We need a heavy-lift hexacopter on 15-inch propellers, flown by a pilot through a live video picture. The buyers fit out power-line crews and survey teams. They strap their own gear to our aircraft and sell the set as their product, so they must be able to mend it without us: a broken arm, motor included, gets changed with hand tools and no soldering. Plan on 400 a year.

It carries 8 kg day to day and 10 kg at most, and should hover for 8 minutes with the 8 kg on 16 Ah of batteries. The buyers' packs are eight-cell lithium, 29.6 V, with XT90 connectors (45 A continuous, 90 A in a burst). Crews shove them on hard, so count on 150 N. Packs and load are held with 30 mm webbing. With no load it should reach 100 km/h, because sites are spread out. Without packs and load I want 4.1 kg. It travels assembled in a trailer rack, so 1.4 m across the turning propellers and 180 mm high are the limits. They fly in dry weather, down to -10 °C. The camera must set anywhere from level to 30° up. Their ground stations use 5.8 GHz analogue video and a 915 MHz control link.

We sell it at about €2,600 without packs, so it can't cost more than €1,500 to build. Our shop has printers, moulding presses, a sheet-metal line, saws, CNC lathes and mills, a router and a welding bay. Outside we have the usual foundries, extruders, heat treaters, grinders, platers and board houses, plus the hobby and industrial drone trade for electronics.

# The design

## What 10 kg asks of each rotor

I assume 4.7 kg of aircraft and 2 kg of packs, which takes light cells (16 × 29.6 / 2 = 237 Wh/kg). With 8 kg of load that is 14.7 kg, or 144 N: 24 N a rotor. With 10 kg it is 164 N, or 27 N a rotor.

- **Hover power at 10 kg.** Ideal power is T^1.5/√(2ρA) = 270 W a rotor, 1.6 kW for six. At about 57% overall efficiency that is 2.84 kW, or 96 A at 29.6 V. With 8 kg it falls to 96 × (144/164)^1.5 ≈ 79 A.
- **Structure.** A rotor that leads in a roll may briefly give 46 N. I size the arms for 50 N.

## Layout

| Question | Taken | Alternative | Why it loses |
|---|---|---|---|
| Span | 873 mm motor circle, 1,254 mm over the tips, 55 mm between neighbouring tips | 1,019 mm circle, filling the 1.4 m | Arm moment grows by a quarter and sag nearly doubles |
| Arm | Round tube, 30 × 1.5 | Flat 46 × 3 strip, equally heavy | 14.9 N m / 69 mm³ = 216 MPa; the laminate bears about 100 |
| Arm root | Clamped and pinned | Folding hinge | It adds play and flexes the motor leads, and the aircraft travels assembled |
| Tube material | Phenolic laminate | Aluminium, same size | About 70 g more an arm, 0.4 kg in all |
| | | Carbon laminate | Much stiffer, but several times the price |
| Battery plugs | Three | Two | 96 / 2 = 48 A, over the 45 A rating |
| Landing gear | 23 mm feet | Fixed legs that clear the load | The height limit leaves 24 mm more, too little for most loads |

The hub is two 3 mm plates, 42 mm apart. Arms, boards and radios sit between them, packs go on top and the load goes underneath. Six rubber pads, 3 mm thick, keep the load off the screw heads, which stand up to 2.4 mm proud. The strap slots are 36 × 5 mm.

Price settles the laminate. Sixteen plates and six tubes an aircraft are most of the frame, and phenolic is cheap, light and insulating next to open power boards. The cost is stiffness.

## Holding a thin tube

At the end of the root sleeve, 139 mm from the centre, 50 N × 297.5 mm = 14.9 N m. The tube's section modulus is 912 mm³, so the stress is 16 MPa. With a modulus near 7 GPa the arm bends 4.6 mm at 50 N. With about 0.45 kg at its end it swings at roughly 25 Hz.

Clamping could crush a 1.5 mm wall, so an aluminium sleeve is bonded inside each end. At the root, two clamp halves fill the space between the plates, and four M3 bolts squeeze plates, halves and tube together. Two pin screws fix the tube's radius and twist. They end in a thick band of the sleeve, so nothing crosses the bore where the leads run.

At the tip, two narrow split clamps stand 50 mm apart between a motor plate and a foot plate. A 3 mm dowel sets the motor's radius and stands it upright.

## Direct drive and a coarse propeller

At 24 N a rotor needs about 0.64 N m at 4,750 rpm. With 10 kg that becomes 0.64 × 27/24 = 0.72 N m. A 42 × 18 mm stator wound for 380 rpm/V gives 0.025 N m/A, so 0.85 N m at 34 A lasting and 1.25 N m at 50 A. It needs no gearbox.

For 100 km/h the blade stands at 18.5° at 140 mm radius: 2π × 140 × tan 18.5° = 294 mm of pitch. At 6,600 rpm the air could pass at 32 m/s, or 116 km/h. A 178 mm pitch would give 70 km/h at that speed.

The shaft runs in two 6 × 15 × 5 bearings, 32 mm apart between centres. The lower one takes the thrust. The upper one slides on a wave washer of 17 N. The propeller is clamped onto 24 teeth on the bell cap.

Cap and flux ring are pressed together with 0.03 to 0.08 mm of interference. From 20 to -10 °C the aluminium shrinks away by 11.5e-6 × 48 × 30 = 0.017 mm, so the loosest pair still grips.

## 96 A through 45 A connectors

Three packs of about 5.3 Ah each have their own plug: one on the tail and two between arms 3 and 4. Hover with 10 kg puts about 32 A on each. The flight controller allows 180 A for 5 s (60 A a plug), then 120 A (40 A a plug).

All three feed a heavy-copper board, which feeds two four-channel speed controllers with three channels used on each. Every channel stops at 50 A.

The motor leads run inside the tubes and end in a keyed three-pole plug at the arm's root. The camera's ribbon passes under the video transmitter, away from its fan. The video antenna hangs on its own bracket between arms 1 and 2.

## Pieces and how 400 a year makes them

| Piece (count) | Material | Process and what it asks |
|---|---|---|
| Hub plates (2), motor and foot plates (12), camera cheeks (2) | Phenolic laminate | Routed from one 3 mm sheet; inner corners rounded |
| Arm tube (6) | Phenolic laminate | Sawn; all holes drilled in one jig |
| Root clamp half (12) | Aluminium 6063-T6 | Sawn from profile, drilled, pocketed; top and bottom alike |
| Motor clamp half (24) | Aluminium 6061-T6 | Milled from bar; all alike |
| Sleeves (12), standoffs (6), bearing spacers (6) | Aluminium 6061-T6 | Turned |
| Motor base (6); bell cap (6) | Aluminium 6061-T6; 7075-T6 | Turned, then milled |
| Flux ring (6); shaft (6) | Mild steel S235; stainless 420 | Turned; the shaft hardened and ground |
| Propeller (3 of each hand) | PA6-GF30 | Moulded, bore reamed |
| Foot (6); plug holder (6) | TPU; PA6 | Moulded; drafted, no side slides |
| Tail block (1), plug posts (2), antenna bracket (1) | PA12 | Powder printed; too few for moulds |
| Distribution board, flight controller | FR4 | Etched and assembled |

Stators, magnets, bearings, speed controllers, capacitors, camera, radios, plugs and screws are bought.

## Assembly and changing an arm

Each arm is built complete with motor, foot and plug. The capacitors go onto the distribution board first. Controllers, distribution board and battery plugs are soldered into one harness on the bench and lowered onto the bottom plate. Then the arms go in and are plugged, the side plugs' posts are screwed down, the top plate closes the hub, and the propellers go on last.

To change an arm, take off the packs, undo the top plate's 30 screws and lift the plate off, draw the arm outward off its socket and lift it out. The side plugs' leads pass inward of arm 3's socket and can stay.

## Check against the brief

| Target | Verdict |
|---|---|
| 8 kg, 10 kg at most | Missed: too little reserve at 10 kg, though hover takes 0.64 and 0.72 N m against 0.85 lasting |
| 8 min with 8 kg | To be tested; 80% of 16 Ah at 79 A is 9.7 min, or 9.4 min at 81.4 A with the 0.3 kg of leads |
| XT90 packs | Met by the present motors with packs that are charged alike: 32 A in hover, 40 A at the lasting limit, 60 A in a burst. Missed at 56 N a rotor: 96 × (334/164)^1.5 = 279 A, or 93 A a plug, over the 90 A burst rating |
| 150 N push on a plug | To be tested; 10 MPa in a side post, but an estimated 60 MPa in the plate under it |
| 30 mm webbing | Met: 36 × 5 mm slots |
| 100 km/h empty | To be tested |
| 4.1 kg | Missed: an estimated 4.7 kg, plus 0.3 kg of leads. No cheap change saves 0.9 kg: would the buyer take 5 kg, plus what stronger motors, a fourth plug and legs add? |
| 1.4 m across, 180 mm high | Met: 1,254 and 156 mm |
| Dry, down to -10 °C | To be tested: the cap's grip in the cold |
| Camera from level to 30° | Met: 0 to 35° |
| Video and control links | Met: 5.8 GHz and 915 MHz units |
| Arm change without soldering | Met, at the price of 30 screws |
| 400 a year | Not shown: 9,600 motor clamp halves and 2,400 each of motor bases and bell caps a year need their machine hours worked out with the cost; balancing takes one station an estimated 400 hours |
| €1,500 | Not costed; phenolic laminate, like clamp halves and printed brackets serve it |

Trade-offs, and what they leave open:

- **Load on the ground.** Only 20 mm is free under the pads. With a thicker load the aircraft stands on the load or on a stand. It can tip there with its propellers turning, so legs longer than the load must bolt on once it is out of the rack.
- **Reserve at 10 kg.** The 120 A limit gives about 164 × (120/96)^(2/3) = 190 N, 14% over the weight once the 0.3 kg of leads is counted. For 5 s, 180 A gives 164 × (180/96)^(2/3) = 249 N, 49% over. The trade asks about double the weight, 2 × 167 / 6 = 56 N a rotor: stronger motors and a fourth battery plug have to be worked out.
- **Soft arms.** 25 Hz may limit how sharply the controller can be tuned. A carbon tube of the same size would fit.
- **Three packs in parallel.** They must be charged alike. There is no main fuse, because a blown one would drop the aircraft. Unlike packs could set each other alight, so each plug's lead needs a fuse and an ideal diode, and unequal packs must block arming. The diodes also keep braking current out of the packs, which could lift the rail past the controllers' 33.6 V, so the controllers must let the rotors coast.
- **Balancing.** Bells and propellers need it by hand, so they get a station with a balancing machine for small rotors. That is 400 × 12 = 4,800 pieces a year, or 400 hours at an estimated 5 minutes each.
- **Capacitors.** Each speed controller has a low-ESR one of 1,000 µF on the battery rail, as a spike could stop three rotors. They bear 50 V; a 35 V type would leave only 1.4 V over full packs. Both stand on the distribution board, which leaves about 20 mm of lead to the lower controller and 55 mm to the upper. The first pack sparks as it charges them with ½ × 0.002 × 33.6² = 1.1 J, which wears its plug, so the redrawn battery wiring needs a precharge path, not in the model yet. Measure the rail's ripple tied down, before the first loaded hover.
- **Rain.** Motors and boards are open for cooling.

The stronger motors, the fourth plug, the fuses and diodes, the precharge path, the arming block and the legs aren't in the model yet. Next, with all four holding up its release:

1. Choose motors and packs for 56 N and for the weight these changes add, then check the arms and cost the aircraft.
2. Redraw the battery wiring.
3. Draw the legs and check the arms' landing load.
4. Settle the weight with the buyer.

design.py (build123d, millimetres) builds the pieces and their assembly, and ends with product, the parts list, where each made piece names the folder of its shop programs. Its other words: bodies: what moves as one, the first standing still; joins: how the copies of a body hold; joints: a tree, each at 0 in the pose drawn; holds_by: the pair that keeps a setting, or hand, or load; flexible: thin and springy; stops: copies that meet at the end of a range; cables: drawn only; order: each copy with the way it comes from, and how far; show: about six seconds of the product at work; carries: the load of its use; yearly: how many are made in a year; spec: the ratings, loads, sizes and flows of such a product; drives: what moves each axis; tools: tool points with their payload; balances: it walks, flies, swims or balances; tolerances: datums, sizes and fits that matter, by piece. Part 1 of 2:

FILE: design.py
"""Heavy-lift FPV hexacopter with 15-inch propellers. The camera looks toward -y; arm 1 lies along +x."""
import math

from build123d import *


# ---------------------------------------------------------------- layout
WHEELBASE = 873
MOTOR_R = WHEELBASE / 2
ARM_ANGLES = [60 * k for k in range(6)]
BLADE_ANGLES = [63, 76, 68, 104, 55, 25]  # where the first blade of each rotor stands
SHEET = 3
FOOT_H = 23
GAP = 42  # between the plates, in the hub and in the motor cages
Z_DECK = FOOT_H + SHEET
Z_ARM = Z_DECK + GAP / 2
Z_LID = Z_DECK + GAP
Z_TOP = Z_LID + SHEET
M2_CLEAR, M3_CLEAR, M4_CLEAR = 2.2, 3.4, 4.5
PRESS_NUT_HOLE, PRESS_NUT_EDGE = 4.2, 5  # broaching nut M3, which needs 4.4 from its centre to an edge
M3_SINK = 6.8  # ISO 10642

# ---------------------------------------------------------------- hub plates
LOBE_R, HUB_FLAT, WAIST_R = 138, 117, 20
NOSE_Y, TAIL_Y, TAB_HALF = -143, 150, 33.5
NOTCH_X, NOTCH_W, NOTCH_Y = 36, 5.5, 120
ROOT_R, ROOT_WINDOW = 114, 26
STRAP_SLOT, STRAP_Y, STRAP_INNER_X, STRAP_OUTER_X = (36, 5), 49, 21, 91.5
ROUND_HOLE, ROUND_HOLE_X = 21, 56.5
MID_SLOT, MID_SLOT_PITCH = (34, 8), 37.5
CROSS_SLOT, CROSS_R, CROSS_FRONT_Y = (9, 3.2), 15.5, -88  # slots for accessories on 20 and 25.5 mm squares
TAIL_WINDOW, TAIL_WINDOW_AT = (12, 28), (23, 123)
POST_NOSE, POST_SIDE, POST_TAIL = (18.5, -137), (66, 0), (12, 143.5)
POSTS = [(side * x, y) for x, y in (POST_NOSE, POST_SIDE, POST_TAIL) for side in (1, -1)]
POST_D, POST_WAIST, POST_END, POST_THREAD = 6, 5, 8, 9
PAYLOAD_PADS = [(side * 45, y) for side in (1, -1) for y in (-72, 0, 72)]  # the load bears on these, clear of all screws

# ---------------------------------------------------------------- arms
TUBE_D, TUBE_FROM, TUBE_L = 30, 89, 380
TUBE_WALL = 1.5
PIN_HOLE = 3.1
SLEEVE_D, SLEEVE_BORE, SLEEVE_L, TIP_SLEEVE_L, SLEEVE_LIP = 26.8, 25, 50, 63, 1.5
BAND_BORE, BAND_L = 19, 5  # the root sleeve's thick band, in which the pin screws end
MOUTH_BORE, GROOVE_AT, GROOVE_W = 24, 9, 2.5  # the root sleeve's inner end, and the groove that the plug holder snaps into
DOWEL_D, DOWEL_L, DOWEL_HOLE = 3, 8, 3.05  # ISO 2338; it sets each motor's radius and stands its axis upright
CLAMP_W, CLAMP_SLIT, CLAMP_WALL, CLAMP_BOLT_Y = 44, 1, 2.2, 18
CLAMP_WINDOW_FROM, CLAMP_WINDOW_R = (5, 8.5), 1.6
ROOT_CLAMP_L, ROOT_BOLT_X, PIN_HEAD = 46, 15.5, (6, 3)
ROOT_POCKET_L, ROOT_POCKET_R = 23, 4.2
MOTOR_CLAMP_L, MOTOR_CLAMP_X = 7, 25
DOWEL_R = MOTOR_R - MOTOR_CLAMP_X
STRIP_HALF = CLAMP_BOLT_Y + PRESS_NUT_EDGE  # of the hub's lobes and the cages' plates
CAGE_BULGE, CAGE_END, CAGE_NOSE = 27, MOTOR_CLAMP_X + PRESS_NUT_EDGE, 58
LEAD_WINDOW, LEAD_WINDOW_X = (19, 30), 42.5
FOOT_SLOT, FOOT_SLOT_Y = (34, 4), 17
FOOT_BOLTS, FOOT_FLANGE, FOOT_TIP_R, FOOT_ROOT_R, FOOT_WALL = 20, 28, 5.5, 10.8, 3

# ---------------------------------------------------------------- motor 4218, heights from the motor plate
MOTOR_BOLTS = 30  # four M4 on 30 x 30
BASE_D, BASE_T, SKIRT_D, SKIRT_BORE, SKIRT_TOP = 50, 6, 46, 40, 15
SKIRT_SLOTS, SKIRT_SLOT_W, SKIRT_FLOOR = 16, 6, 6.5
BASE_VENTS, BASE_VENT, BASE_VENT_R = 8, 7, 15
POST_SHOULDER_D, STATOR_BORE, BASE_TOP, BASE_BORE = 21, 19, 42, 13
BEARING_BORE, BEARING_D, BEARING_W, BEARING_LOW = 6, 15, 5, 5  # bearing 696
BALL_D, BALL_CIRCLE = 2.8, 10.5
BEARING_SEAT, FLOATING_SEAT = BEARING_D - 0.01, BEARING_D + 0.01  # K7 below, where the thrust is taken; H7 above, where the ring slides
PRELOAD_GAP, PRELOAD_FREE = 0.8, 1.2  # the wave washer under the upper outer ring, fitted and free: 17 N
SPACER_D, SPACER_BORE, SPACER_BAND, SPACER_L = 8.4, 6.1, (12.4, 2), BASE_TOP - BEARING_LOW - 2 * BEARING_W
SHAFT_END, SHAFT_WASHER_T = BEARING_LOW + 0.3, 1  # the shaft ends short, so that its screw clamps the inner rings
STATOR_D, STATOR_H, STATOR_Z, SLOTS, POLES = 42, 18, 23, 12, 14
AIR_GAP, MAGNET_H, MAGNET_ARC = 0.5, 19, 15
BELL_D, RING_BORE, RING_Z, RING_TOP = 52, 48, 16.5, 45
CAP_SPIGOT, CAP_BORE, CAP_FLOOR, CAP_PRESS = 3, 45, 47, 0.08
COMB_H, COMB_ARC = 3, MAGNET_ARC + 0.4  # notches in the spigot's end, which space the magnets
CAP_RIM, CAP_CONE_TOP, SEAT_D, SEAT_Z = 49.5, 55, 18, 58
SERRATIONS, SERRATION_LAND, SEAT_CHAMFER = 24, 0.3, 1  # teeth that bite into the propeller's hub
SPOKES, SPOKE_W, VENT_IN, VENT_OUT, VENT_CORNER = 6, 4, 10.5, 22, 2.2
SHAFT_D, SHAFT_TOP = 6, 85
COLLAR_D, SHAFT_PRESS, SHAFT_PLAY, SHAFT_TAP, SHAFT_CENTRE = 8.5, 0.03, 0.04, 9, 1.5
LEAD_Z, LEAD_X, LEAD_PITCH, LEAD_LOOP_X, LEAD_BEND, LEAD_SAG = 10.5, 21, 4.1, 48.5, 14, 9

# ---------------------------------------------------------------- propeller, 15 inches, three blades
# Coarse blades for fast flight, about 11.5 inches of pitch at three quarters of the radius; standing still, the controllers' 50 A limit ends their speed
HUB_D, HUB_H, HUB_DRAFT = 21, 14, 0.6
HUB_POCKET_R, HUB_POCKET_W, HUB_POCKET_ARC, HUB_ROOF = 7, 2.8, 66, 2.5
BLADE_EDGE = 0.8  # the leading and trailing edges keep a land
BLADE = [  # radius, chord, angle, height of the chord's middle, thickness
    (7, 15, 36, 6.2, 4.2),
    (14, 19, 41, 6.7, 4.4),
    (23, 26, 45, 8.1, 4.2),
    (35, 33.5, 45, 9.8, 3.8),
    (52, 36.5, 37, 10.5, 3.4),
    (80, 34, 28, 10.8, 2.9),
    (110, 28.5, 22, 11.2, 2.5),
    (140, 22, 18.5, 11.5, 2.0),
    (165, 16.5, 16.5, 11.7, 1.6),
    (180, 13, 15.5, 11.7, 1.4),
    (187, 10.5, 15.5, 11.7, 1.2),
    (190.5, 6, 15.5, 11.7, 1.0),
]
AIRFOIL = [(0, 0), (0.08, 0.55), (0.2, 0.92), (0.35, 1), (0.55, 0.82), (0.78, 0.45), (1, 0)]  # along the chord, share of the thickness

# ---------------------------------------------------------------- camera
CAMERA_W, CAMERA_AT, CAMERA_TILT, CAMERA_MAX = 19, (0, -130, Z_DECK + 18), 20, 35
CAMERA_LOCK_R, WAVE_T = 5.5, 0.5
CHEEK_BACK, CHEEK_FRONT, CHEEK_POINT, CHEEK_TAB, CHEEK_TAB_Y = -109, -133, -142, 7, -119
CHEEK_X = (CAMERA_W + SHEET) / 2
CHEEK_SLOT, CHEEK_RELIEF, CHEEK_PINCH = (SHEET + 0.1, CHEEK_TAB + 0.05), 2.2, 0.04  # each shoulder stands proud of the standoffs, so the plates pinch it

# ---------------------------------------------------------------- electrics
PACK_VOLTS, HOVER_AMPS, LASTING_AMPS, BURST_AMPS = 29.6, 96, 120, 180  # hover with the greatest load, and the flight controller's two limits
STACK_BOLTS, LOW_SPACER, HIGH_SPACER = 30.5, 5, 8
ESC_SIZE, ESC_PAD_X, ESC_PAD_PITCH, ESC_POWER_Y = (52, 56, 2), 23, 7, 24
FC_SIZE, FC_T, FC_HOLE, GROMMET_END = 52, 1.6, 4, 2.5
USB_AT = (0, 10)  # upright USB-C socket; a plug of 12.35 x 6.5 reaches it through the top plate's middle slot
FC_FRONT_SOCKETS, FC_REAR_SOCKETS = {"camera": -16.5, "lower": -5.5, "upper": 5.5, "video": 16}, {"receiver": -13, "power": 13}
PDB_Y, PDB_T, PDB_OUTLINE = 62, 2, [(36, -26), (38, -37), (48, -37), (48, 7), (20, 25), (16.5, 38)]
PDB_HOLES = [(side * x, y) for x, y in ((43, -32), (20, 19)) for side in (1, -1)]  # before and behind the payload strap's lane
BUS_X, PDB_PADS, PDB_SOCKET = 8, {"lower": -19, "upper": -2, "side 1": 8.5, "side 2": 17.5, "battery": 29}, (24, -21)
PDB_WIRE_HOLES = {"lower": 4.2, "upper": 4.2, "side 1": 4.2, "side 2": 4.2, "battery": 5.2}  # for the tinned ends of 10 and 8 AWG leads, 3.3 and 4.3 across
RAIL_CAPACITORS, CAPACITOR_SIZE, CAPACITOR_LEGS = [(21, -10), (-22.5, -16)], (13, 25), (5, 0.8)  # on the distribution board, clear of the leads and ribbons
PHASE_D, FEED_D, MAIN_D = 3.5, 5, 6.5  # 14, 10 and 8 AWG silicone wire
FEED_ARCH, FEED_BEND = 25, 15.2  # the upper controller's leads arch, so that it lifts over the stack's screws
MT_PIN_R, MT_LOBE, MT_NOSE, MT_PLUG_L, MT_SOCKET_L = 4, 4.2, (3.2, 8), 16, 10  # MT60 motor plug and socket
FINGER_ANGLES, FINGER_W, FINGER_T, BARB, HOLDER_DRAFT = (30, 150, 245, 295), 5, 1.4, 0.45, 0.6  # of the plug holder, which 50 N pull out again
MT_FACE_R = TUBE_FROM - 2 * SLEEVE_LIP  # where the two meet, at the mouth of each arm
VTX_Y, VTX_SIZE, VTX_BOLTS, FAN_SIZE = -76, (36, 36, 11), 20, (30, 7)
RECEIVER_AT, RECEIVER_SIZE, TAPE_T = (-20, 122), (13, 20, 4), 1
PLUG_Y, PLUG_SIZE, PLUG_PITCH, PLUG_UP = 123.5, (11, 22.5), 11, 11.5  # XT90
PLUG_FLANGE, PLUG_EAR, PLUG_SCREWS, PLUG_SUNK, PLUG_DOWN, PLUG_CUPS = (15, 26, 2.5), 9, 32, 2.6, 7, 12  # XT90E-M
SHELF_W, SHELF_H, SHELF_FROM, SHELF_BOSS, TAIL_FIT = 22, 9, 101, (8, 15), 0.4
TAIL_H = GAP - 0.3  # the plates seat on the standoffs, not on the printed block
PLUG_PILOT = 2.3  # for the 2.9 tapping screws
SIDE_ANGLE, SIDE_R, SIDE_YS = 150, 105, (23, -23)  # two more battery plugs look out between arms 3 and 4, one on each side of the strap slot
PLUG_POST_W, PLUG_POST_SCREW_X, PLUG_POST_PITCH, PLUG_POST_PILOT_L = 20, 7, 12, 8
PLUG_POST_TAB, PLUG_POST_TAB_X = (6, 3), 4
SIDE_LEAD_CLIMBS = [((87, 21.5), (70, 5)), ((89, -21.5), (68, -18))]  # foot and top of each side plug's rising leads, along and beside SIDE_ANGLE
SIDE_LEAD_Z = (Z_DECK + 32, Z_DECK + 37.2)
SMA_D, SMA_FLATS, SMA_FLANGE, SMA_WALL, SMA_OUTLET = 6.35, 8, 2, 3, (9, 4)  # SMA 1/4-36 right-angle bulkhead jack
BRACKET_ANGLE, BRACKET_Y, BRACKET_W, BRACKET_T = 30, -18, 20, 3  # the video antenna's bracket, between arms 1 and 2
BRACKET_BOLT_R, BRACKET_BOLT_PITCH, SMA_R, SMA_H = 109, 12, 137, 23
DIPOLE_L, DIPOLE_Y, DIPOLE_Z, DIPOLE_LEAN, DIPOLE_STEM, DIPOLE_BODY = 160, 155, Z_DECK + 14, 18, 5, (6, 16)
Z_ESC = [Z_DECK + LOW_SPACER + k * (ESC_SIZE[2] + HIGH_SPACER) for k in range(2)]
Z_GROMMET = Z_ESC[1] + ESC_SIZE[2] + HIGH_SPACER
Z_FC = Z_GROMMET + GROMMET_END
Z_PDB = Z_VTX = Z_DECK + LOW_SPACER

UP = (Align.CENTER, Align.CENTER, Align.MIN)
DOWN = (Align.CENTER, Align.CENTER, Align.MAX)


def polar(angle, x, y=0):
    """The point x along and y beside the arm at that angle."""
    a = math.radians(angle)
    return (x * math.cos(a) - y * math.sin(a), x * math.sin(a) + y * math.cos(a))


def corners(x, y):
    return [(x, y), (-x, y), (-x, -y), (x, -y)]


def square(side):
    return corners(side / 2, side / 2)


ROOT_BOLTS = [polar(a, ROOT_R + x, y) for a in ARM_ANGLES for x, y in corners(ROOT_BOLT_X, CLAMP_BOLT_Y)]
CAGE_BOLTS = corners(MOTOR_CLAMP_X, CLAMP_BOLT_Y)
BRACKET_BOLTS = [polar(BRACKET_ANGLE, BRACKET_BOLT_R, BRACKET_Y + side * BRACKET_BOLT_PITCH / 2) for side in (1, -1)]
PLUG_BOLTS = [(0, PLUG_Y + side * PLUG_SCREWS / 2) for side in (1, -1)]
PLUG_POST_BOLTS = [polar(SIDE_ANGLE, SIDE_R + PLUG_POST_SCREW_X, y + side * PLUG_POST_PITCH / 2) for y in SIDE_YS for side in (1, -1)]


def rounded_outline(points):
    """A face through (x, y, corner radius)."""
    with BuildSketch() as sketch:
        Polygon(*[p[:2] for p in points], align=None)
        for radius in sorted({p[2] for p in points} - {0}):
            fillet([v for v in sketch.vertices() if any(math.dist((v.X, v.Y), (x, y)) < 0.001 for x, y, r in points if r == radius)], radius)
    return sketch.sketch


def turned(profile):
    """A solid of revolution about z through (radius, z)."""
    with BuildPart() as part:
        with BuildSketch(Plane.XZ):
            Polygon(*profile, align=None)
        revolve(axis=Axis.Z)
    return part.part


# ================================================================ hub
def hub_blank():
    """What both hub plates share: six lobes, two tabs, root windows, strap slots and the cheeks' slots."""
    half = STRIP_HALF
    waist = (HUB_FLAT - half * math.sin(math.radians(30))) / math.cos(math.radians(30))
    shoulder = polar(60, LOBE_R, half)

    def quarter(tab):
        return [(LOBE_R, half, 3), (waist, half, WAIST_R), (*polar(60, waist, -half), WAIST_R), (*polar(60, LOBE_R, -half), 3), (*shoulder, 8),
                (NOTCH_X + NOTCH_W, shoulder[1], 2), (NOTCH_X + NOTCH_W, NOTCH_Y, 2.2), (NOTCH_X, NOTCH_Y, 2.2), (TAB_HALF, tab, 4)]

    right = [(x, -y, r) for x, y, r in quarter(-NOSE_Y)[::-1]] + quarter(TAIL_Y)
    outline = rounded_outline(right + [(-x, y, r) for x, y, r in right[::-1]])
    with BuildSketch() as blank:
        add(outline)
        with PolarLocations(ROOT_R, len(ARM_ANGLES)):
            Circle(ROOT_WINDOW / 2, mode=Mode.SUBTRACT)
        with Locations(*corners(STRAP_OUTER_X, STRAP_Y)):
            SlotOverall(*STRAP_SLOT, rotation=90, mode=Mode.SUBTRACT)
        with Locations(*corners(ROUND_HOLE_X, STRAP_Y)):
            Circle(ROUND_HOLE / 2, mode=Mode.SUBTRACT)
        with Locations((CHEEK_X, CHEEK_TAB_Y), (-CHEEK_X, CHEEK_TAB_Y)):
            Rectangle(*CHEEK_SLOT, mode=Mode.SUBTRACT)
            # Reliefs for the tab's square corners
            with GridLocations(0, CHEEK_SLOT[1] - CHEEK_RELIEF, 1, 2):
                SlotCenterToCenter(CHEEK_SLOT[0], CHEEK_RELIEF, mode=Mode.SUBTRACT)
        with Locations(*POSTS):
            Circle(M3_CLEAR / 2, mode=Mode.SUBTRACT)
    return blank.sketch


def make_top_plate():
    blank = hub_blank()
    with BuildPart() as plate:
        with BuildSketch():
            add(blank)
            with Locations(*ROOT_BOLTS):
                Circle(M3_CLEAR / 2, mode=Mode.SUBTRACT)
            with Locations(*corners(STRAP_INNER_X, STRAP_Y)):
                SlotOverall(*STRAP_SLOT, rotation=90, mode=Mode.SUBTRACT)
            with GridLocations(MID_SLOT_PITCH, 0, 3, 1):
                SlotOverall(*MID_SLOT, rotation=90, mode=Mode.SUBTRACT)
            with Locations(POST_SIDE, (-POST_SIDE[0], 0), (0, CROSS_FRONT_Y)), PolarLocations(CROSS_R, 4):
                SlotOverall(*CROSS_SLOT, mode=Mode.SUBTRACT)
            with Locations(TAIL_WINDOW_AT, (-TAIL_WINDOW_AT[0], TAIL_WINDOW_AT[1])):
                RectangleRounded(*TAIL_WINDOW, 4, mode=Mode.SUBTRACT)
            with Locations((0, PLUG_Y)):
                RectangleRounded(PLUG_SIZE[0] + 0.4, PLUG_SIZE[1] + 0.4, 2, mode=Mode.SUBTRACT)
        extrude(amount=SHEET)
    return plate.part


def make_bottom_plate():
    blank = hub_blank()
    with BuildPart() as plate:
        with BuildSketch():
            add(blank)
            with Locations(*ROOT_BOLTS):
                Circle(PRESS_NUT_HOLE / 2, mode=Mode.SUBTRACT)
            # Holes for the distribution board, the transmitter, the antenna's bracket and the plug posts, and slots for the posts' tabs
            with Locations(*[(x, PDB_Y + y) for x, y in PDB_HOLES], *[(x, VTX_Y + y) for x, y in square(VTX_BOLTS)], *BRACKET_BOLTS, *PLUG_POST_BOLTS):
                Circle(M3_CLEAR / 2, mode=Mode.SUBTRACT)
            with Locations(*[polar(SIDE_ANGLE, SIDE_R + PLUG_POST_TAB_X, y) for y in SIDE_YS]):
                SlotOverall(PLUG_POST_TAB[0] + TAIL_FIT, PLUG_POST_TAB[1] + TAIL_FIT, rotation=SIDE_ANGLE, mode=Mode.SUBTRACT)
        extrude(amount=SHEET)
        # The stack's screws lie flush under the payload
        with Locations(-Plane.XY), Locations(*square(STACK_BOLTS)):
            CounterSinkHole(M3_CLEAR / 2, M3_SINK / 2, SHEET, 90)
    return plate.part


def make_standoff():
    end, waist = POST_D / 2, POST_WAIST / 2
    half = [(1.8, 0), (end - 0.3, 0), (end, 0.3), (end, POST_END), (waist, POST_END + 2)]
    hole = [(0, POST_THREAD), (1.5, POST_THREAD), (1.5, 0.3)]
    lower = hole + half
    return turned(lower + [(r, GAP - z) for r, z in lower[::-1]])


def make_camera_cheek():
    """Lies flat: x is the product's y, y its height above the deck."""
    pivot = (CAMERA_AT[1], CAMERA_AT[2] - Z_DECK)
    back, front = CHEEK_TAB_Y + CHEEK_TAB / 2, CHEEK_TAB_Y - CHEEK_TAB / 2
    tab, relief = SHEET - 0.2, 2.4

    def edge(z, out):
        """A tab between two reliefs, which let its shoulders seat."""
        return [(front - relief, z, 0), (front - relief, z - out * 1.5, 1.1), (front, z - out * 1.5, 1.1), (front, z + out * tab, 0.5),
                (back, z + out * tab, 0.5), (back, z - out * 1.5, 1.1), (back + relief, z - out * 1.5, 1.1), (back + relief, z, 0)]

    low, high = -CHEEK_PINCH, GAP + CHEEK_PINCH
    outline = rounded_outline([(CHEEK_FRONT, low, 1), *edge(low, -1), (CHEEK_BACK, low, 1), (CHEEK_BACK, high, 1), *edge(high, 1)[::-1], (CHEEK_FRONT, high, 1), (CHEEK_POINT, pivot[1], 8)])
    play = math.degrees((M2_CLEAR - 2) / 2 / CAMERA_LOCK_R)
    with BuildPart() as cheek:
        with BuildSketch():
            add(outline)
            with Locations(pivot):
                Circle(M2_CLEAR / 2, mode=Mode.SUBTRACT)
            # The lock screw's arc slot ends the tilt both ways
            with BuildLine(mode=Mode.PRIVATE):
                arc = CenterArc(pivot, CAMERA_LOCK_R, play - CAMERA_MAX, CAMERA_MAX - 2 * play)
            SlotArc(arc, M2_CLEAR, mode=Mode.SUBTRACT)
        extrude(amount=SHEET)
    return cheek.part


def plug_flange(play=0):
    """The battery plug's collar with its two screw ears."""
    with BuildSketch() as flange:
        RectangleRounded(PLUG_FLANGE[0] + play, PLUG_FLANGE[1] + play, 2)
        SlotCenterToCenter(PLUG_SCREWS, PLUG_EAR + play, rotation=90)
    return flange.sketch


def make_tail_block():
    """Slides over the rear standoffs. The battery plug is screwed into its shelf, and a cradle sets the lean of the T antenna"""
    x, y = POST_TAIL
    flange, seat = plug_flange(TAIL_FIT), GAP - PLUG_SUNK - PLUG_FLANGE[2]
    cradle = Pos(0, DIPOLE_Y, DIPOLE_Z - Z_DECK) * Rot(0, -DIPOLE_LEAN, 0)
    with BuildPart() as block:
        with BuildSketch():
            with Locations((x, y), (-x, y)):
                Circle(POST_D / 2 + 2.2)
            with Locations((0, y)):
                Rectangle(2 * x, 4)
        extrude(amount=TAIL_H)
        with BuildSketch(Plane.XY.offset(TAIL_H)):
            with Locations((0, SHELF_FROM)):
                RectangleRounded(SHELF_W, y + 3.5 - SHELF_FROM, 3, align=(Align.CENTER, Align.MIN))
        extrude(amount=-SHELF_H)
        with Locations(*[(*at, TAIL_H) for at in PLUG_BOLTS]):
            Cylinder(SHELF_BOSS[0] / 2, SHELF_BOSS[1], align=DOWN)
        with Locations(cradle), Locations(Plane.XZ):
            Cylinder(DIPOLE_STEM / 2 + 3.5, DIPOLE_Y - y + 5.5, align=UP)
            Cylinder((DIPOLE_STEM + 0.2) / 2, DIPOLE_Y - y + 5.5, align=UP, mode=Mode.SUBTRACT)
        with Locations(cradle), Locations(Plane.YZ):
            Cylinder((DIPOLE_BODY[0] + 0.2) / 2, DIPOLE_BODY[1], mode=Mode.SUBTRACT)
        with Locations((x, y), (-x, y)):
            Cylinder((POST_D + TAIL_FIT) / 2, GAP, align=UP, mode=Mode.SUBTRACT)
            Cone((POST_D + TAIL_FIT) / 2 + 0.5, (POST_D + TAIL_FIT) / 2, 0.5, align=UP, mode=Mode.SUBTRACT)
        with BuildSketch(Plane.XY.offset(seat)):
            with Locations((0, PLUG_Y)):
                add(flange)
        extrude(amount=SHELF_H, mode=Mode.SUBTRACT)
        with BuildSketch(Plane.XY.offset(seat)):
            with Locations((0, PLUG_Y)):
                RectangleRounded(PLUG_SIZE[0] + TAIL_FIT, PLUG_SIZE[1] + TAIL_FIT, 2)
        extrude(amount=-SHELF_H, mode=Mode.SUBTRACT)
        with Locations(*[(*at, seat) for at in PLUG_BOLTS]):
            Cylinder(PLUG_PILOT / 2, SHELF_BOSS[1], align=DOWN, mode=Mode.SUBTRACT)
    return block.part


def make_plug_post():
    """Holds a side battery plug (XT90E-M) upright, its ears screwed to the inner face at x = 0. A tab places it on the bottom plate, and two screws hold it from below"""
    deep, inner_face = HUB_FLAT - SIDE_R, Plane.YZ.shift_origin((0, 0, GAP / 2))
    with BuildPart() as post:
        with BuildSketch():
            RectangleRounded(deep, PLUG_POST_W, 2, align=(Align.MIN, Align.CENTER))
        extrude(amount=TAIL_H)
        with BuildSketch():
            with Locations((PLUG_POST_TAB_X, 0)):
                SlotOverall(*PLUG_POST_TAB)
        extrude(amount=0.5 - SHEET)
        chamfer(post.edges().group_by(Axis.Z)[0], 0.5)
        with BuildSketch(inner_face):
            RectangleRounded(PLUG_SIZE[0] + TAIL_FIT, PLUG_SIZE[1] + TAIL_FIT, 2)
        extrude(amount=deep, mode=Mode.SUBTRACT)
        chamfer(post.faces().sort_by(Axis.X)[0].inner_wires()[0].edges(), 0.5)
        with BuildSketch(inner_face):
            with GridLocations(0, PLUG_SCREWS, 1, 2):
                Circle(PLUG_PILOT / 2)
        extrude(amount=deep, mode=Mode.SUBTRACT)
        with Locations((PLUG_POST_SCREW_X, 0, 0)), GridLocations(0, PLUG_POST_PITCH, 1, 2):
            Cylinder(PLUG_PILOT / 2, PLUG_POST_PILOT_L, align=UP, mode=Mode.SUBTRACT)
    return post.part


def make_antenna_bracket():
    """Hangs the video antenna upright, outside and below the bottom plate; a hexagon pocket keeps the jack from turning. x is the distance from the hub's axis"""
    wall, under, t = HUB_FLAT - BRACKET_T, SMA_H - SMA_WALL, BRACKET_T
    with BuildPart() as bracket:
        with BuildSketch(Plane.XZ):
            Polygon((BRACKET_BOLT_R - 4.5, 0), (HUB_FLAT, 0), (HUB_FLAT, under), (wall, under), (wall, t), (BRACKET_BOLT_R - 4.5, t), align=None)
        extrude(amount=BRACKET_W / 2, both=True)
        with BuildSketch(Plane.XY.offset(under)):
            Polygon((wall, -BRACKET_W / 2), (HUB_FLAT, -BRACKET_W / 2), (SMA_R, 0.5 - SMA_FLATS), (SMA_R, SMA_FLATS - 0.5), (HUB_FLAT, BRACKET_W / 2), (wall, BRACKET_W / 2), align=None)
            with Locations((SMA_R, 0)):
                Circle(SMA_FLATS - 0.5)
        extrude(amount=SMA_WALL + SMA_FLANGE)
        with BuildSketch(Plane.XZ):
            Polygon((HUB_FLAT, t), (SMA_R - 9, under), (HUB_FLAT, under), align=None)
        extrude(amount=t / 2, both=True)
        with BuildSketch(Plane.XY.offset(SMA_H)):
            with Locations((SMA_R, 0)):
                RegularPolygon((SMA_FLATS + 0.2) / 2, 6, major_radius=False)
        extrude(amount=SMA_FLANGE, mode=Mode.SUBTRACT)
        with Locations((SMA_R, 0, SMA_H)):
            Hole((SMA_D + 0.25) / 2, SMA_WALL)
        with Locations((BRACKET_BOLT_R, 0, t)), GridLocations(0, BRACKET_BOLT_PITCH, 1, 2):
            Hole(M3_CLEAR / 2, t)
    return bracket.part


# ================================================================ arms
def make_arm_tube():
    with BuildPart() as tube:
        with BuildSketch(Plane.YZ):
            Circle(TUBE_D / 2)
            Circle(TUBE_D / 2 - TUBE_WALL, mode=Mode.SUBTRACT)
        extrude(amount=TUBE_L)
        with Locations((ROOT_R - TUBE_FROM, 0, 0)):
            Cylinder(PIN_HOLE / 2, 2 * TUBE_D, mode=Mode.SUBTRACT)
        with Locations((DOWEL_R - TUBE_FROM, 0, 0)):
            Cylinder(DOWEL_HOLE / 2, TUBE_D, align=DOWN, mode=Mode.SUBTRACT)
    return tube.part


def sleeve_body(length, mouth=SLEEVE_BORE, inside=()):
    """A liner for the tube's end, from z = 0 inward: it takes the clamps' squeeze, and its lip keeps the leads off the cut edge."""
    bore, seat, lip = SLEEVE_BORE / 2, SLEEVE_D / 2, TUBE_D / 2 - 0.5
    return turned([(mouth / 2, 0.5 - SLEEVE_LIP), (mouth / 2 + 0.5, -SLEEVE_LIP), (lip, -SLEEVE_LIP), (lip, 0), (seat, 0), (seat, length - 0.5), (seat - 0.5, length), (bore, length), *inside])


def make_tube_sleeve():
    """Bonded into the tube's root. Both pin screws end inside its band, so the bore stays free for the leads and their plug"""
    middle, bore, mouth, band, groove = ROOT_R - TUBE_FROM, SLEEVE_BORE / 2, MOUTH_BORE / 2, BAND_BORE / 2, GROOVE_AT - SLEEVE_LIP
    top, bottom = middle + BAND_L / 2, middle - BAND_L / 2
    body = sleeve_body(SLEEVE_L, MOUTH_BORE, [(bore, top + bore - band), (band, top), (band, bottom), (mouth, bottom - mouth + band),
                                              (mouth, groove + GROOVE_W), (bore, groove + GROOVE_W), (bore, groove), (mouth, groove)])
    with BuildPart() as sleeve:
        add(body)
        with Locations(Plane.YZ), Locations((0, middle)):
            Cylinder(3 / 2, 2 * TUBE_D, mode=Mode.SUBTRACT)  # M3
    return sleeve.part


def make_tip_sleeve():
    """Bonded into the tube's outer end, under both motor clamps"""
    body = sleeve_body(TIP_SLEEVE_L)
    with BuildPart() as sleeve:
        add(body)
        with Locations(Plane.YZ), Locations((0, TUBE_FROM + TUBE_L - DOWEL_R)):
            Cylinder(PIN_HOLE / 2, TUBE_D, align=DOWN, mode=Mode.SUBTRACT)
    return sleeve.part


def three_lobes(radius):
    """MT60: an outline at that distance round the three pins; a flat on one lobe lets it plug one way only."""
    with BuildSketch() as outline:
        RegularPolygon(MT_PIN_R, 3, rotation=90)
        offset(amount=radius)
        with Locations((0, MT_PIN_R + radius - 0.7)):
            Rectangle(4 * radius, radius, align=(Align.CENTER, Align.MIN), mode=Mode.SUBTRACT)
    return outline.sketch


def at_fingers(ring):
    """What stands of a turned ring at the plug holder's four fingers, with draft on its sides."""
    with BuildPart() as fingers:
        with BuildSketch():
            for angle in FINGER_ANGLES:
                with PolarLocations(MOUTH_BORE / 2, 1, start_angle=angle):
                    Rectangle(6, FINGER_W)
        extrude(amount=MT_PLUG_L, taper=HOLDER_DRAFT)
        add(ring, mode=Mode.INTERSECT)
    return fingers.part


def holder_cores():
    """The rooms that open toward the flange: the plug's pocket, the leads' window and slit, and a window under each barb."""
    pocket, window, side, catch = three_lobes(MT_LOBE + 0.13), three_lobes(MT_LOBE - 1.3), MOUTH_BORE / 2 - 0.05, SLEEVE_LIP + GROOVE_AT
    under_barbs = at_fingers(turned([(side - 0.1, 0), (side + 1.2, 0), (side + 1, catch + 0.5), (side, catch)]))
    with BuildPart() as cores:
        extrude(pocket, amount=MT_PLUG_L, taper=HOLDER_DRAFT)
        extrude(window, amount=MT_PLUG_L + SLEEVE_LIP)
        with BuildSketch():
            Rectangle(PHASE_D + 0.4, TUBE_D / 2 + 1, align=(Align.CENTER, Align.MAX))
        extrude(amount=MT_PLUG_L + SLEEVE_LIP, taper=HOLDER_DRAFT)
        add(under_barbs)
    return cores.part


def make_plug_holder():
    """Snaps into the arm's mouth and holds the motor's plug against a floor that takes the socket's push. The leads go in through its slit"""
    side, tip, catch = MOUTH_BORE / 2 - 0.05, MOUTH_BORE / 2 + BARB, SLEEVE_LIP + GROOVE_AT
    back = side - 0.1 - FINGER_T
    fingers = at_fingers(turned([(back - 0.5, SLEEVE_LIP), (tip, SLEEVE_LIP), (tip, catch + 1), (side - 0.1, catch + 2.3), (back + 0.3, catch + 2.3), (back, SLEEVE_LIP + 0.5)]))
    shell, cores = three_lobes(MT_LOBE + 1.6), holder_cores()
    with BuildPart() as holder:
        Cylinder(TUBE_D / 2 - 0.5, SLEEVE_LIP, align=UP)
        extrude(shell, amount=MT_PLUG_L + SLEEVE_LIP, taper=HOLDER_DRAFT)
        add(fingers)
        add(cores, mode=Mode.SUBTRACT)
    return holder.part


def clamp_section():
    """Half a tube clamp, across the tube: a seat, two bolting flanges and two triangular windows."""
    with BuildSketch(mode=Mode.PRIVATE) as window:
        with Locations(CLAMP_WINDOW_FROM):
            Rectangle(CLAMP_W / 2 - CLAMP_WALL - CLAMP_WINDOW_FROM[0], GAP / 2 - CLAMP_WALL - CLAMP_WINDOW_FROM[1], align=Align.MIN)
        Circle(TUBE_D / 2 + CLAMP_WALL, mode=Mode.SUBTRACT)
        offset(amount=-CLAMP_WINDOW_R)
        offset(amount=CLAMP_WINDOW_R, kind=Kind.ARC)
    with BuildSketch() as section:
        with Locations((0, CLAMP_SLIT / 2)):
            Rectangle(CLAMP_W, (GAP - CLAMP_SLIT) / 2, align=(Align.CENTER, Align.MIN))
        Circle(TUBE_D / 2, mode=Mode.SUBTRACT)
        fillet(section.vertices(), 0.6)
        add(window.sketch, mode=Mode.SUBTRACT)
        add(window.sketch.mirror(Plane.YZ), mode=Mode.SUBTRACT)
    return section.sketch


def clamp_half(length, bolts):
    section = clamp_section()
    with BuildPart() as half:
        with BuildSketch(Plane.YZ):
            add(section)
        extrude(amount=length / 2, both=True)
        with Locations(*bolts):
            Cylinder(M3_CLEAR / 2, GAP, align=UP, mode=Mode.SUBTRACT)
    return half.part


def root_pockets():
    """Between the bolts the seat is cut away beside a rib for the pin screw, so that the clamp grips in two bands"""
    inner, outer = CLAMP_WINDOW_FROM[0], CLAMP_W / 2 - CLAMP_WALL
    with BuildSketch() as pockets:
        with GridLocations(0, inner + outer, 1, 2):
            RectangleRounded(ROOT_POCKET_L, outer - inner, ROOT_POCKET_R)
    return pockets.sketch


def make_root_clamp_top():
    blank, pockets = clamp_half(ROOT_CLAMP_L, corners(ROOT_BOLT_X, CLAMP_BOLT_Y)), root_pockets()
    with BuildPart() as clamp:
        add(blank)
        extrude(pockets, amount=GAP / 2 - CLAMP_WALL, mode=Mode.SUBTRACT)
        with Locations((0, 0, GAP / 2)):
            CounterBoreHole(PIN_HOLE / 2, PIN_HEAD[0] / 2, PIN_HEAD[1], GAP / 2)
    return clamp.part


def make_root_clamp_base():
    """The same half, turned over; its pin screw is reached through the bottom plate's window"""
    return make_root_clamp_top()


def make_motor_clamp():
    blank = clamp_half(MOTOR_CLAMP_L, [(0, CLAMP_BOLT_Y), (0, -CLAMP_BOLT_Y)])
    with BuildPart() as clamp:
        add(blank)
        # All four halves of a cage are alike; the lower inner one gets the dowel
        Cylinder(DOWEL_D / 2, GAP, align=UP, mode=Mode.SUBTRACT)
    return clamp.part


def cage_outline(nose, nose_radius):
    strip = rounded_outline([(-CAGE_END, -STRIP_HALF, 2), (nose, -STRIP_HALF, nose_radius), (nose, STRIP_HALF, nose_radius), (-CAGE_END, STRIP_HALF, 2)])
    with BuildSketch() as outline:
        add(strip)
        Circle(CAGE_BULGE)
        fillet(outline.vertices().filter_by(lambda v: abs(math.hypot(v.X, v.Y) - CAGE_BULGE) < 0.01), 12)
    return outline.sketch


def make_motor_plate():
    outline = cage_outline(CAGE_NOSE, 15)
    with BuildPart() as plate:
        with BuildSketch():
            add(outline)
            with Locations((LEAD_WINDOW_X, 0)):
                RectangleRounded(*LEAD_WINDOW, 7, mode=Mode.SUBTRACT)
            with Locations(*CAGE_BOLTS):
                Circle(M3_CLEAR / 2, mode=Mode.SUBTRACT)
            with Locations(*square(MOTOR_BOLTS)):
                Circle(M4_CLEAR / 2, mode=Mode.SUBTRACT)
            Circle(BASE_BORE / 2, mode=Mode.SUBTRACT)  # reaches the shaft screw
        extrude(amount=SHEET)
    return plate.part


def make_foot_plate():
    outline = cage_outline(CAGE_END, 2)
    with BuildPart() as plate:
        with BuildSketch():
            add(outline)
            with GridLocations(0, 2 * FOOT_SLOT_Y, 1, 2):
                SlotOverall(*FOOT_SLOT, mode=Mode.SUBTRACT)
            with Locations(*CAGE_BOLTS):
                Circle(PRESS_NUT_HOLE / 2, mode=Mode.SUBTRACT)
            with Locations(*square(FOOT_BOLTS)):
                Circle(M3_CLEAR / 2, mode=Mode.SUBTRACT)
        extrude(amount=SHEET)
    return plate.part


def foot_hollow():
    """The room inside the foot's cone, open at the top"""
    return turned([(0, FOOT_WALL + 1), (FOOT_TIP_R - 1.8, FOOT_WALL + 1), (FOOT_ROOT_R - 2.2, FOOT_H), (0, FOOT_H)])


def make_foot():
    hollow = foot_hollow()
    with BuildPart() as foot:
        Cone(FOOT_TIP_R, FOOT_ROOT_R, FOOT_H - FOOT_WALL, align=UP)
        fillet(foot.edges().sort_by(Axis.Z)[0], 1.5)
        with BuildSketch(Plane.XY.offset(FOOT_H)):
            RectangleRounded(FOOT_FLANGE, FOOT_FLANGE, 4)
        extrude(amount=-FOOT_WALL, taper=2)
        add(hollow, mode=Mode.SUBTRACT)
        with Locations(*[(x, y, FOOT_H) for x, y in square(FOOT_BOLTS)]):
            Hole(M3_CLEAR / 2, FOOT_WALL)
    return foot.part


# ================================================================ motor
def make_motor_base():
    seat, slide, bore, neck = BEARING_SEAT / 2, FLOATING_SEAT / 2, BASE_BORE / 2, STATOR_BORE / 2 - 0.025
    low, high = BEARING_LOW + BEARING_W, BASE_TOP - BEARING_W - PRELOAD_GAP
    body = turned([(seat + 0.4, 0), (BASE_D / 2 - 0.4, 0), (BASE_D / 2, 0.4), (BASE_D / 2, BASE_T), (SKIRT_D / 2, BASE_T), (SKIRT_D / 2, SKIRT_TOP), (POST_SHOULDER_D / 2, SKIRT_TOP),
                   (POST_SHOULDER_D / 2, STATOR_Z), (neck, STATOR_Z), (neck, BASE_TOP - 0.4), (neck - 0.4, BASE_TOP), (slide + 0.4, BASE_TOP), (slide, BASE_TOP - 0.4),
                   (slide, high), (bore, high), (bore, low), (seat, low), (seat, 0.4)])
    with BuildPart() as base:
        add(body)
        with BuildSketch(Plane.XY.offset(BASE_T)):
            Circle(SKIRT_BORE / 2)
            Circle(POST_SHOULDER_D / 2, mode=Mode.SUBTRACT)
        extrude(amount=SKIRT_TOP, mode=Mode.SUBTRACT)
        # Cooling slots in the skirt; the three toward +x run together as the leads' way out
        with BuildSketch(Plane.XY.offset(SKIRT_FLOOR)):
            with PolarLocations(SKIRT_D / 2, SKIRT_SLOTS):
                Rectangle(10, SKIRT_SLOT_W)
            with Locations((SKIRT_D / 2, 0)):
                Rectangle(10, 3 * SKIRT_SLOT_W)
        extrude(amount=SKIRT_TOP, mode=Mode.SUBTRACT)
        with PolarLocations(BASE_VENT_R, BASE_VENTS, start_angle=180 / BASE_VENTS):
            Cylinder(BASE_VENT / 2, BASE_T, align=UP, mode=Mode.SUBTRACT)
        with Locations(*square(MOTOR_BOLTS)):
            Cylinder(4 / 2, SKIRT_TOP, align=UP, mode=Mode.SUBTRACT)  # M4
    return base.part


def cap_vents():
    with BuildSketch() as vents:
        Circle(VENT_OUT)
        Circle(VENT_IN, mode=Mode.SUBTRACT)
        with PolarLocations(VENT_OUT / 2 + 1, SPOKES):
            Rectangle(VENT_OUT, SPOKE_W, mode=Mode.SUBTRACT)
        fillet(vents.vertices(), VENT_CORNER)
    return vents.sketch


def serration_depth(radius):
    """Of the 90-degree grooves in the propeller's seat, which leave an even land on each tooth."""
    return radius * math.tan(math.pi / SERRATIONS) - SERRATION_LAND / 2


def make_bell_cap():
    spigot, rim, bore, low = (RING_BORE + CAP_PRESS) / 2, BELL_D / 2, SHAFT_D / 2, RING_TOP - CAP_SPIGOT - COMB_H
    body = turned([(bore + 0.3, CAP_FLOOR), (CAP_BORE / 2, CAP_FLOOR), (CAP_BORE / 2, low), (spigot - 0.4, low), (spigot, low + 0.4), (spigot, RING_TOP), (rim, RING_TOP),
                   (rim, CAP_RIM - 1.5), (rim - 1.5, CAP_RIM), (SEAT_D / 2, CAP_CONE_TOP), (SEAT_D / 2, SEAT_Z), (bore + SEAT_CHAMFER, SEAT_Z), (bore, SEAT_Z - SEAT_CHAMFER), (bore, CAP_FLOOR + 0.3)])
    vents = cap_vents()
    with BuildPart() as groove:
        for x in (bore, SEAT_D / 2 + 1):
            deep = serration_depth(x)
            with BuildSketch(Plane.YZ.offset(x)):
                Polygon((0, SEAT_Z - deep), (deep + 0.1, SEAT_Z + 0.1), (-deep - 0.1, SEAT_Z + 0.1), align=None)
        loft(ruled=True)
    with BuildPart() as cap:
        add(body)
        with BuildSketch(Plane.XY.offset(RING_TOP)):
            add(vents)
        extrude(amount=SEAT_Z, mode=Mode.SUBTRACT)
        with BuildSketch(Plane.XY.offset(low)):
            with PolarLocations(0, POLES):
                Polygon(*[polar(side * COMB_ARC / 2, r) for side, r in ((-1, VENT_OUT - 1), (-1, rim), (1, rim), (1, VENT_OUT - 1))], align=None)
        extrude(amount=COMB_H, mode=Mode.SUBTRACT)
        with PolarLocations(0, SERRATIONS):
            add(groove.part, mode=Mode.SUBTRACT)
    return cap.part


def make_flux_ring():
    bore, rim = RING_BORE / 2, BELL_D / 2
    return turned([(bore, RING_Z), (rim - 0.3, RING_Z), (rim, RING_Z + 0.3), (rim, RING_TOP), (bore + 0.3, RING_TOP), (bore, RING_TOP - 0.3)])


def make_motor_shaft():
    """From below: M3 hole, bearing journal, collar, press seat for the cap, propeller seat, M6 thread, centre hole."""
    r, collar, press, slip = SHAFT_D / 2, COLLAR_D / 2, (SHAFT_D + SHAFT_PRESS) / 2, (SHAFT_D - SHAFT_PLAY) / 2
    thread = SEAT_Z + HUB_H - 2
    return turned([(0, SHAFT_END + SHAFT_TAP), (1.5, SHAFT_END + SHAFT_TAP), (1.5, SHAFT_END + 0.3), (1.8, SHAFT_END), (r - 0.3, SHAFT_END), (r, SHAFT_END + 0.3),
                   (r, BASE_TOP), (collar, BASE_TOP), (collar, CAP_FLOOR), (press, CAP_FLOOR), (press, SEAT_Z - 0.5), (slip, SEAT_Z), (slip, thread), (r, thread),
                   (r, SHAFT_TOP - 0.7), (r - 0.7, SHAFT_TOP), (SHAFT_CENTRE * math.tan(math.radians(30)), SHAFT_TOP), (0, SHAFT_TOP - SHAFT_CENTRE)])


def make_bearing_spacer():
    """Stands between the inner rings; its band centres it in the base until the shaft is in"""
    bore, band = SPACER_BORE / 2, (SPACER_L - SPACER_BAND[1]) / 2
    lower = [(bore, 0.3), (bore + 0.3, 0), (SPACER_D / 2, 0), (SPACER_D / 2, band), (SPACER_BAND[0] / 2, band)]
    return turned(lower + [(r, SPACER_L - z) for r, z in lower[::-1]])


TOOTH_W, YOKE_R, SHOE_T = 3.5, 12, 1.3


def make_stator_core():
    with BuildPart() as core:
        with BuildSketch(Plane.XY.offset(STATOR_Z)):
            Circle(STATOR_D / 2)
            Circle(STATOR_D / 2 - SHOE_T, mode=Mode.SUBTRACT)
            with PolarLocations(STATOR_D / 2, SLOTS, start_angle=180 / SLOTS):
                Rectangle(6, 2, mode=Mode.SUBTRACT)
            with PolarLocations((YOKE_R + STATOR_D / 2) / 2 - 0.5, SLOTS):
                Rectangle(STATOR_D / 2 - YOKE_R, TOOTH_W)
            Circle(YOKE_R)
            Circle(STATOR_BORE / 2, mode=Mode.SUBTRACT)
        extrude(amount=STATOR_H)
    return core.part

def make_stator_winding():
    """Twelve coils, the ring of connections under them, and the sleeve from which the three leads leave."""
    inner, outer, turn = YOKE_R + 0.3, STATOR_D / 2 - SHOE_T - 0.8, 3.5
    with BuildPart(mode=Mode.PRIVATE) as coil:
        for x, wide in ((inner, 6.2), (outer, 9.4)):
            with BuildSketch(Plane.YZ.offset(x)):
                with Locations((0, STATOR_Z + STATOR_H / 2)):
                    RectangleRounded(wide, STATOR_H + 2 * turn, 2.8)
        loft()
        with Locations((inner, 0, STATOR_Z)):
            Box(20, TOOTH_W, STATOR_H, align=UP, mode=Mode.SUBTRACT)
    with BuildPart() as winding:
        with PolarLocations(0, SLOTS):
            add(coil.part)
        with BuildSketch(Plane.XY.offset(STATOR_Z - turn + 1)):
            Circle(outer - 1.5)
            Circle(inner + 1.5, mode=Mode.SUBTRACT)
        extrude(amount=-3)
        with BuildSketch(Plane.XZ):
            Polygon((14.5, LEAD_Z - 2), (LEAD_X, LEAD_Z - 2), (LEAD_X, LEAD_Z + 2), (17, LEAD_Z + 3), (17, STATOR_Z - 5), (14.5, STATOR_Z - 5), align=None)
        extrude(amount=1.5 * LEAD_PITCH, both=True)
    return winding.part


def make_lead_sleeve():
    """Heat-shrink sleeve over the three leads, from the winding down through the motor plate's window."""
    wide, thick = 2 * LEAD_PITCH + PHASE_D + 0.2, PHASE_D + 0.2
    with BuildPart() as sleeve:
        with BuildLine(Plane.XZ) as path:
            FilletPolyline((LEAD_X, LEAD_Z), (LEAD_LOOP_X, LEAD_Z), (LEAD_LOOP_X, -SHEET - 3), radius=LEAD_BEND)
        with BuildSketch(Plane.YZ.offset(LEAD_X)):
            with Locations((0, LEAD_Z)):
                SlotOverall(wide + 1, thick + 1)
                SlotOverall(wide, thick, mode=Mode.SUBTRACT)
        sweep(path=path.wire())
    return sleeve.part


def make_magnet():
    """North pole inward; every second place in the bell takes the same shape with its south pole inward."""
    with BuildPart() as magnet:
        with BuildSketch(Plane.XZ.rotated((0, 0, -MAGNET_ARC / 2))):
            with Locations((STATOR_D / 2 + AIR_GAP, RING_TOP - CAP_SPIGOT - MAGNET_H)):
                Rectangle(RING_BORE / 2 - 0.02 - STATOR_D / 2 - AIR_GAP, MAGNET_H, align=Align.MIN)
        revolve(axis=Axis.Z, revolution_arc=MAGNET_ARC)
    return magnet.part


def make_south_magnet():
    return make_magnet()


def make_bearing_spring():
    """Three waves, drawn at their free height about z = 0. They lift the upper outer ring, so the preload acts the way of the thrust"""
    inner, outer, t, steps = 6.1, BEARING_D / 2 - 0.1, 0.2, 8
    with BuildPart() as wave:
        for k in range(steps + 1):
            with BuildSketch(Plane.XZ.rotated((0, 0, 120 * k / steps))):
                with Locations(((inner + outer) / 2, (PRELOAD_FREE - t) / 2 * math.cos(math.tau * k / steps))):
                    Rectangle(outer - inner, t)
        loft()
    with BuildPart() as washer:
        with PolarLocations(0, 3):
            add(wave.part)
    return washer.part


def make_bearing_outer():
    """With its shields, and its row of balls as one ring"""
    r, w = BEARING_D / 2, BEARING_W
    body = turned([(6.3, 0), (r, 0), (r, w), (6.3, w), (6.3, w - 0.3), (4.5, w - 0.3), (4.5, 0.3), (6.3, 0.3)])
    with BuildPart() as outer:
        add(body)
        with Locations((0, 0, w / 2)):
            Torus(BALL_CIRCLE / 2, BALL_D / 2)
    return outer.part


def make_bearing_inner():
    body = turned([(BEARING_BORE / 2, 0), (4.45, 0), (4.45, BEARING_W), (BEARING_BORE / 2, BEARING_W)])
    with BuildPart() as inner:
        add(body)
        with Locations((0, 0, BEARING_W / 2)):
            Torus(BALL_CIRCLE / 2, BALL_D / 2 + 0.03, mode=Mode.SUBTRACT)
    return inner.part


# ================================================================ propellers
def chord_point(station, share):
    """The point at that share of the chord behind the leading edge, on an anticlockwise blade along +x."""
    radius, chord, angle, height, _ = station
    y, z = polar(angle, (0.5 - share) * chord)
    return Vector(radius, y, height + z)


def blade_section(station):
    slant = math.cos(math.radians(station[2]))
    land, belly = BLADE_EDGE / slant, (station[4] - BLADE_EDGE) / slant
    with BuildLine() as section:
        back = Spline(*[chord_point(station, u) + (0, 0, land / 2 + 0.9 * belly * t) for u, t in AIRFOIL])
        face = Spline(*[chord_point(station, u) - (0, 0, land / 2 + 0.1 * belly * t) for u, t in AIRFOIL[::-1]])
        Line(back @ 1, face @ 0)
        Line(face @ 1, back @ 0)
    return Face(section.wire())


def hub_pockets():
    """Three pockets from below, between the blades, leave a rib behind each root"""
    with BuildPart() as pocket:
        for z, wide in ((0, HUB_POCKET_W), (HUB_H - HUB_ROOF, HUB_POCKET_W - 0.4)):
            with BuildSketch(Plane.XY.offset(z)):
                with BuildLine(mode=Mode.PRIVATE):
                    arc = CenterArc((0, 0), HUB_POCKET_R, -HUB_POCKET_ARC / 2, HUB_POCKET_ARC)
                SlotArc(arc, wide)
        loft()
    return [pocket.part.rotate(Axis.Z, 60 + 120 * k) for k in range(3)]


def one_blade():
    sections = [blade_section(station) for station in BLADE]
    with BuildPart() as blade:
        loft(sections)
    return blade.part


def make_propeller_ccw():
    blade, pockets = one_blade(), hub_pockets()
    with BuildPart() as propeller:
        Cone(HUB_D / 2, HUB_D / 2 - HUB_H * math.tan(math.radians(HUB_DRAFT)), HUB_H, rotation=(0, 0, 60), align=UP)
        with PolarLocations(0, 3):
            add(blade)
        add(pockets, mode=Mode.SUBTRACT)
        Cylinder(SHAFT_D / 2, HUB_H, align=UP, mode=Mode.SUBTRACT)
    return propeller.part


def make_propeller_cw():
    other_hand = make_propeller_ccw()
    with BuildPart() as propeller:
        add(other_hand)
        mirror(about=Plane.XZ, mode=Mode.REPLACE)
    return propeller.part


# ================================================================ boards
def make_distribution_board():
    outline = rounded_outline([(x, y, 2) for x, y in PDB_OUTLINE] + [(-x, y, 2) for x, y in PDB_OUTLINE[::-1]])
    with BuildPart() as board:
        with BuildSketch():
            add(outline)
            with Locations(*PDB_HOLES):
                Circle(3.2 / 2, mode=Mode.SUBTRACT)
            for lead, y in PDB_PADS.items():
                with Locations((BUS_X, y), (-BUS_X, y)):
                    Circle(PDB_WIRE_HOLES[lead] / 2, mode=Mode.SUBTRACT)
            with Locations(*RAIL_CAPACITORS), GridLocations(CAPACITOR_LEGS[0], 0, 2, 1):
                Circle(CAPACITOR_LEGS[1] / 2 + 0.1, mode=Mode.SUBTRACT)
        extrude(amount=PDB_T)
    return board.part


def make_flight_controller():
    with BuildPart() as board:
        with BuildSketch():
            RectangleRounded(FC_SIZE, FC_SIZE, 3)
            with Locations(*square(STACK_BOLTS)):
                Circle(FC_HOLE / 2, mode=Mode.SUBTRACT)
        extrude(amount=FC_T)
    return board.part


# ================================================================ bought units
ESC_PADS = [(side * ESC_PAD_X, (k - 2.5) * ESC_PAD_PITCH) for side in (1, -1) for k in range(6)]
PAD_T, SOCKET_H = 0.3, 3


def make_speed_controller():
    wide, long, thick = ESC_SIZE
    with BuildPart() as board:
        with BuildSketch():
            RectangleRounded(wide, long, 3)
        extrude(amount=thick)
        with Locations(*[(x, y, thick) for x, y in ESC_PADS]):
            Box(5.5, 5, PAD_T, align=UP)
        with Locations((BUS_X, ESC_POWER_Y, thick), (-BUS_X, ESC_POWER_Y, thick)):
            Box(9, 7.5, PAD_T, align=UP)
        with Locations((0, 2.2 - long / 2, thick)):
            Box(8, 4.4, SOCKET_H, align=UP)  # JST SH socket
        with GridLocations(7, 7.5, 3, 6):
            Box(6, 5, 1.1, align=DOWN)  # transistors
        with Locations(*square(STACK_BOLTS)):
            Hole(3.2 / 2)
    return board.part


def make_controller_heat_sink():
    with BuildPart() as sink:
        with BuildSketch(Plane.XY.offset(ESC_SIZE[2])):
            Rectangle(37, 22)
            Rectangle(22, 38)
        extrude(amount=4)
        with Locations((0, 0, ESC_SIZE[2] + 1.5)), GridLocations(4, 0, 8, 1):
            Box(2, 40, 3, align=UP, mode=Mode.SUBTRACT)
    return sink.part


def make_rail_capacitor():
    """Soldered and glued upright on the distribution board"""
    (wide, high), (pitch, leg) = CAPACITOR_SIZE, CAPACITOR_LEGS
    body = turned([(0, 0), (wide / 2, 0), (wide / 2, high - 0.5), (wide / 2 - 0.5, high), (0, high)])
    with BuildPart() as capacitor:
        add(body)
        with GridLocations(pitch, 0, 2, 1):
            Cylinder(leg / 2, PDB_T + 1, align=DOWN)
    return capacitor.part


def make_video_transmitter():
    wide, long, high = VTX_SIZE
    with BuildPart() as case:
        with BuildSketch():
            RectangleRounded(wide, long, 3)
        extrude(amount=high)
        with Locations((0, 0, high)), GridLocations(4, 0, 8, 1):
            Box(2, long, 3.5, align=DOWN, mode=Mode.SUBTRACT)
        with Locations(*square(VTX_BOLTS)):
            Cylinder(3 / 2, 6, align=UP, mode=Mode.SUBTRACT)
    return case.part


def make_transmitter_fan():
    """Comes on the transmitter, and blows down through its fins"""
    side, high = FAN_SIZE
    with BuildPart() as fan:
        with BuildSketch():
            RectangleRounded(side, side, 3)
            Circle(side / 2 - 1, mode=Mode.SUBTRACT)
        extrude(amount=high)
        Cylinder(6.5, high - 0.5, align=UP)
        with PolarLocations(side / 4, 3):
            Box(side / 2 - 1, 1.5, 1, align=UP)
        with Locations((0, 0, high / 2 + 0.5)), PolarLocations(side / 4 + 1.5, 7):
            Box(8, 6, 0.6, rotation=(35, 0, 0))
    return fan.part


def make_motor_plug():
    """On the motor's leads; its mouth is at z = 0."""
    outside, inside = three_lobes(MT_LOBE), three_lobes(MT_NOSE[0] + 0.05)
    with BuildPart() as plug:
        extrude(outside, amount=MT_PLUG_L)
        extrude(inside, amount=MT_NOSE[1] + 0.3, mode=Mode.SUBTRACT)
        with Locations((0, 0, 1)), PolarLocations(MT_PIN_R, 3, start_angle=90):
            Cylinder(3.5 / 2, MT_NOSE[1], align=UP)
    return plug.part


def make_motor_socket():
    """On the controller's short leads."""
    outside, nose = three_lobes(MT_LOBE), three_lobes(MT_NOSE[0])
    with BuildPart() as socket:
        extrude(outside, amount=-MT_SOCKET_L)
        extrude(nose, amount=MT_NOSE[1])
        with PolarLocations(MT_PIN_R, 3, start_angle=90):
            Cylinder(3.5 / 2, MT_NOSE[1], align=UP, mode=Mode.SUBTRACT)
    return socket.part


def make_receiver():
    with BuildPart() as receiver:
        Box(*RECEIVER_SIZE, align=UP)
        fillet(receiver.edges().filter_by(Axis.Y), 1)
    return receiver.part


def make_receiver_tape():
    with BuildPart() as tape:
        Box(*RECEIVER_SIZE[:2], TAPE_T, align=UP)
    return tape.part


def plug_outline(inset):
    """XT90: square at the plus end, bevelled at the minus end, so that it plugs one way only."""
    x, y = PLUG_SIZE[0] / 2 - inset, PLUG_SIZE[1] / 2 - inset
    return rounded_outline([(x, y, 2 - inset), (-x, y, 2 - inset), (-x, 3 - y, 1), (3 - x, -y, 1), (x - 3, -y, 1), (x, 3 - y, 1)])


def make_battery_plug():
    """Its mouth points to +z; on the tail its origin is level with the top plate's underside."""
    outside, inside, flange = plug_outline(0), plug_outline(1.2), plug_flange()
    with BuildPart() as plug:
        with BuildSketch(Plane.XY.offset(-PLUG_DOWN)):
            add(outside)
        extrude(amount=PLUG_DOWN + SHEET + PLUG_UP)
        with BuildSketch(Plane.XY.offset(-PLUG_SUNK)):
            add(flange)
            with GridLocations(0, PLUG_SCREWS, 1, 2):
                Circle(3.2 / 2, mode=Mode.SUBTRACT)
        extrude(amount=-PLUG_FLANGE[2])
        with BuildSketch(Plane.XY.offset(2)):
            add(inside)
        extrude(amount=SHEET + PLUG_UP, mode=Mode.SUBTRACT)
        with GridLocations(0, PLUG_PITCH, 1, 2):
            Hole(4.5 / 2)
    return plug.part


def make_plug_pin():
    top = SHEET + PLUG_UP - 1.5
    return turned([(0, -PLUG_CUPS), (3.2, -PLUG_CUPS), (3.2, -PLUG_DOWN), (2.25, -PLUG_DOWN), (2.25, top - 0.8), (1.5, top), (0, top)])


def make_camera():
    """19 mm micro camera; its origin is the pivot, and it looks toward -y."""
    with BuildPart() as camera:
        with Locations((0, 0.5, 0)):
            Box(CAMERA_W, 16, CAMERA_W)
        fillet(camera.edges().filter_by(Axis.Y), 2)
        with Locations(Plane.XZ):
            Cylinder(7, 11, align=UP)
            Cylinder(6, 14, align=UP)
        with Locations(Plane.XZ.offset(13.5)):
            Cylinder(8, 6.5, align=UP)
        with Locations(Plane.XZ.offset(19)):
            Cylinder(6.5, 1, align=UP, mode=Mode.SUBTRACT)
        for side in (1, -1):
            with Locations(Plane.YZ.offset(side * (CAMERA_W / 2 - 2))), Locations((0, 0), (CAMERA_LOCK_R, 0)):
                Cylinder(2 / 2, 4, mode=Mode.SUBTRACT)
    return camera.part
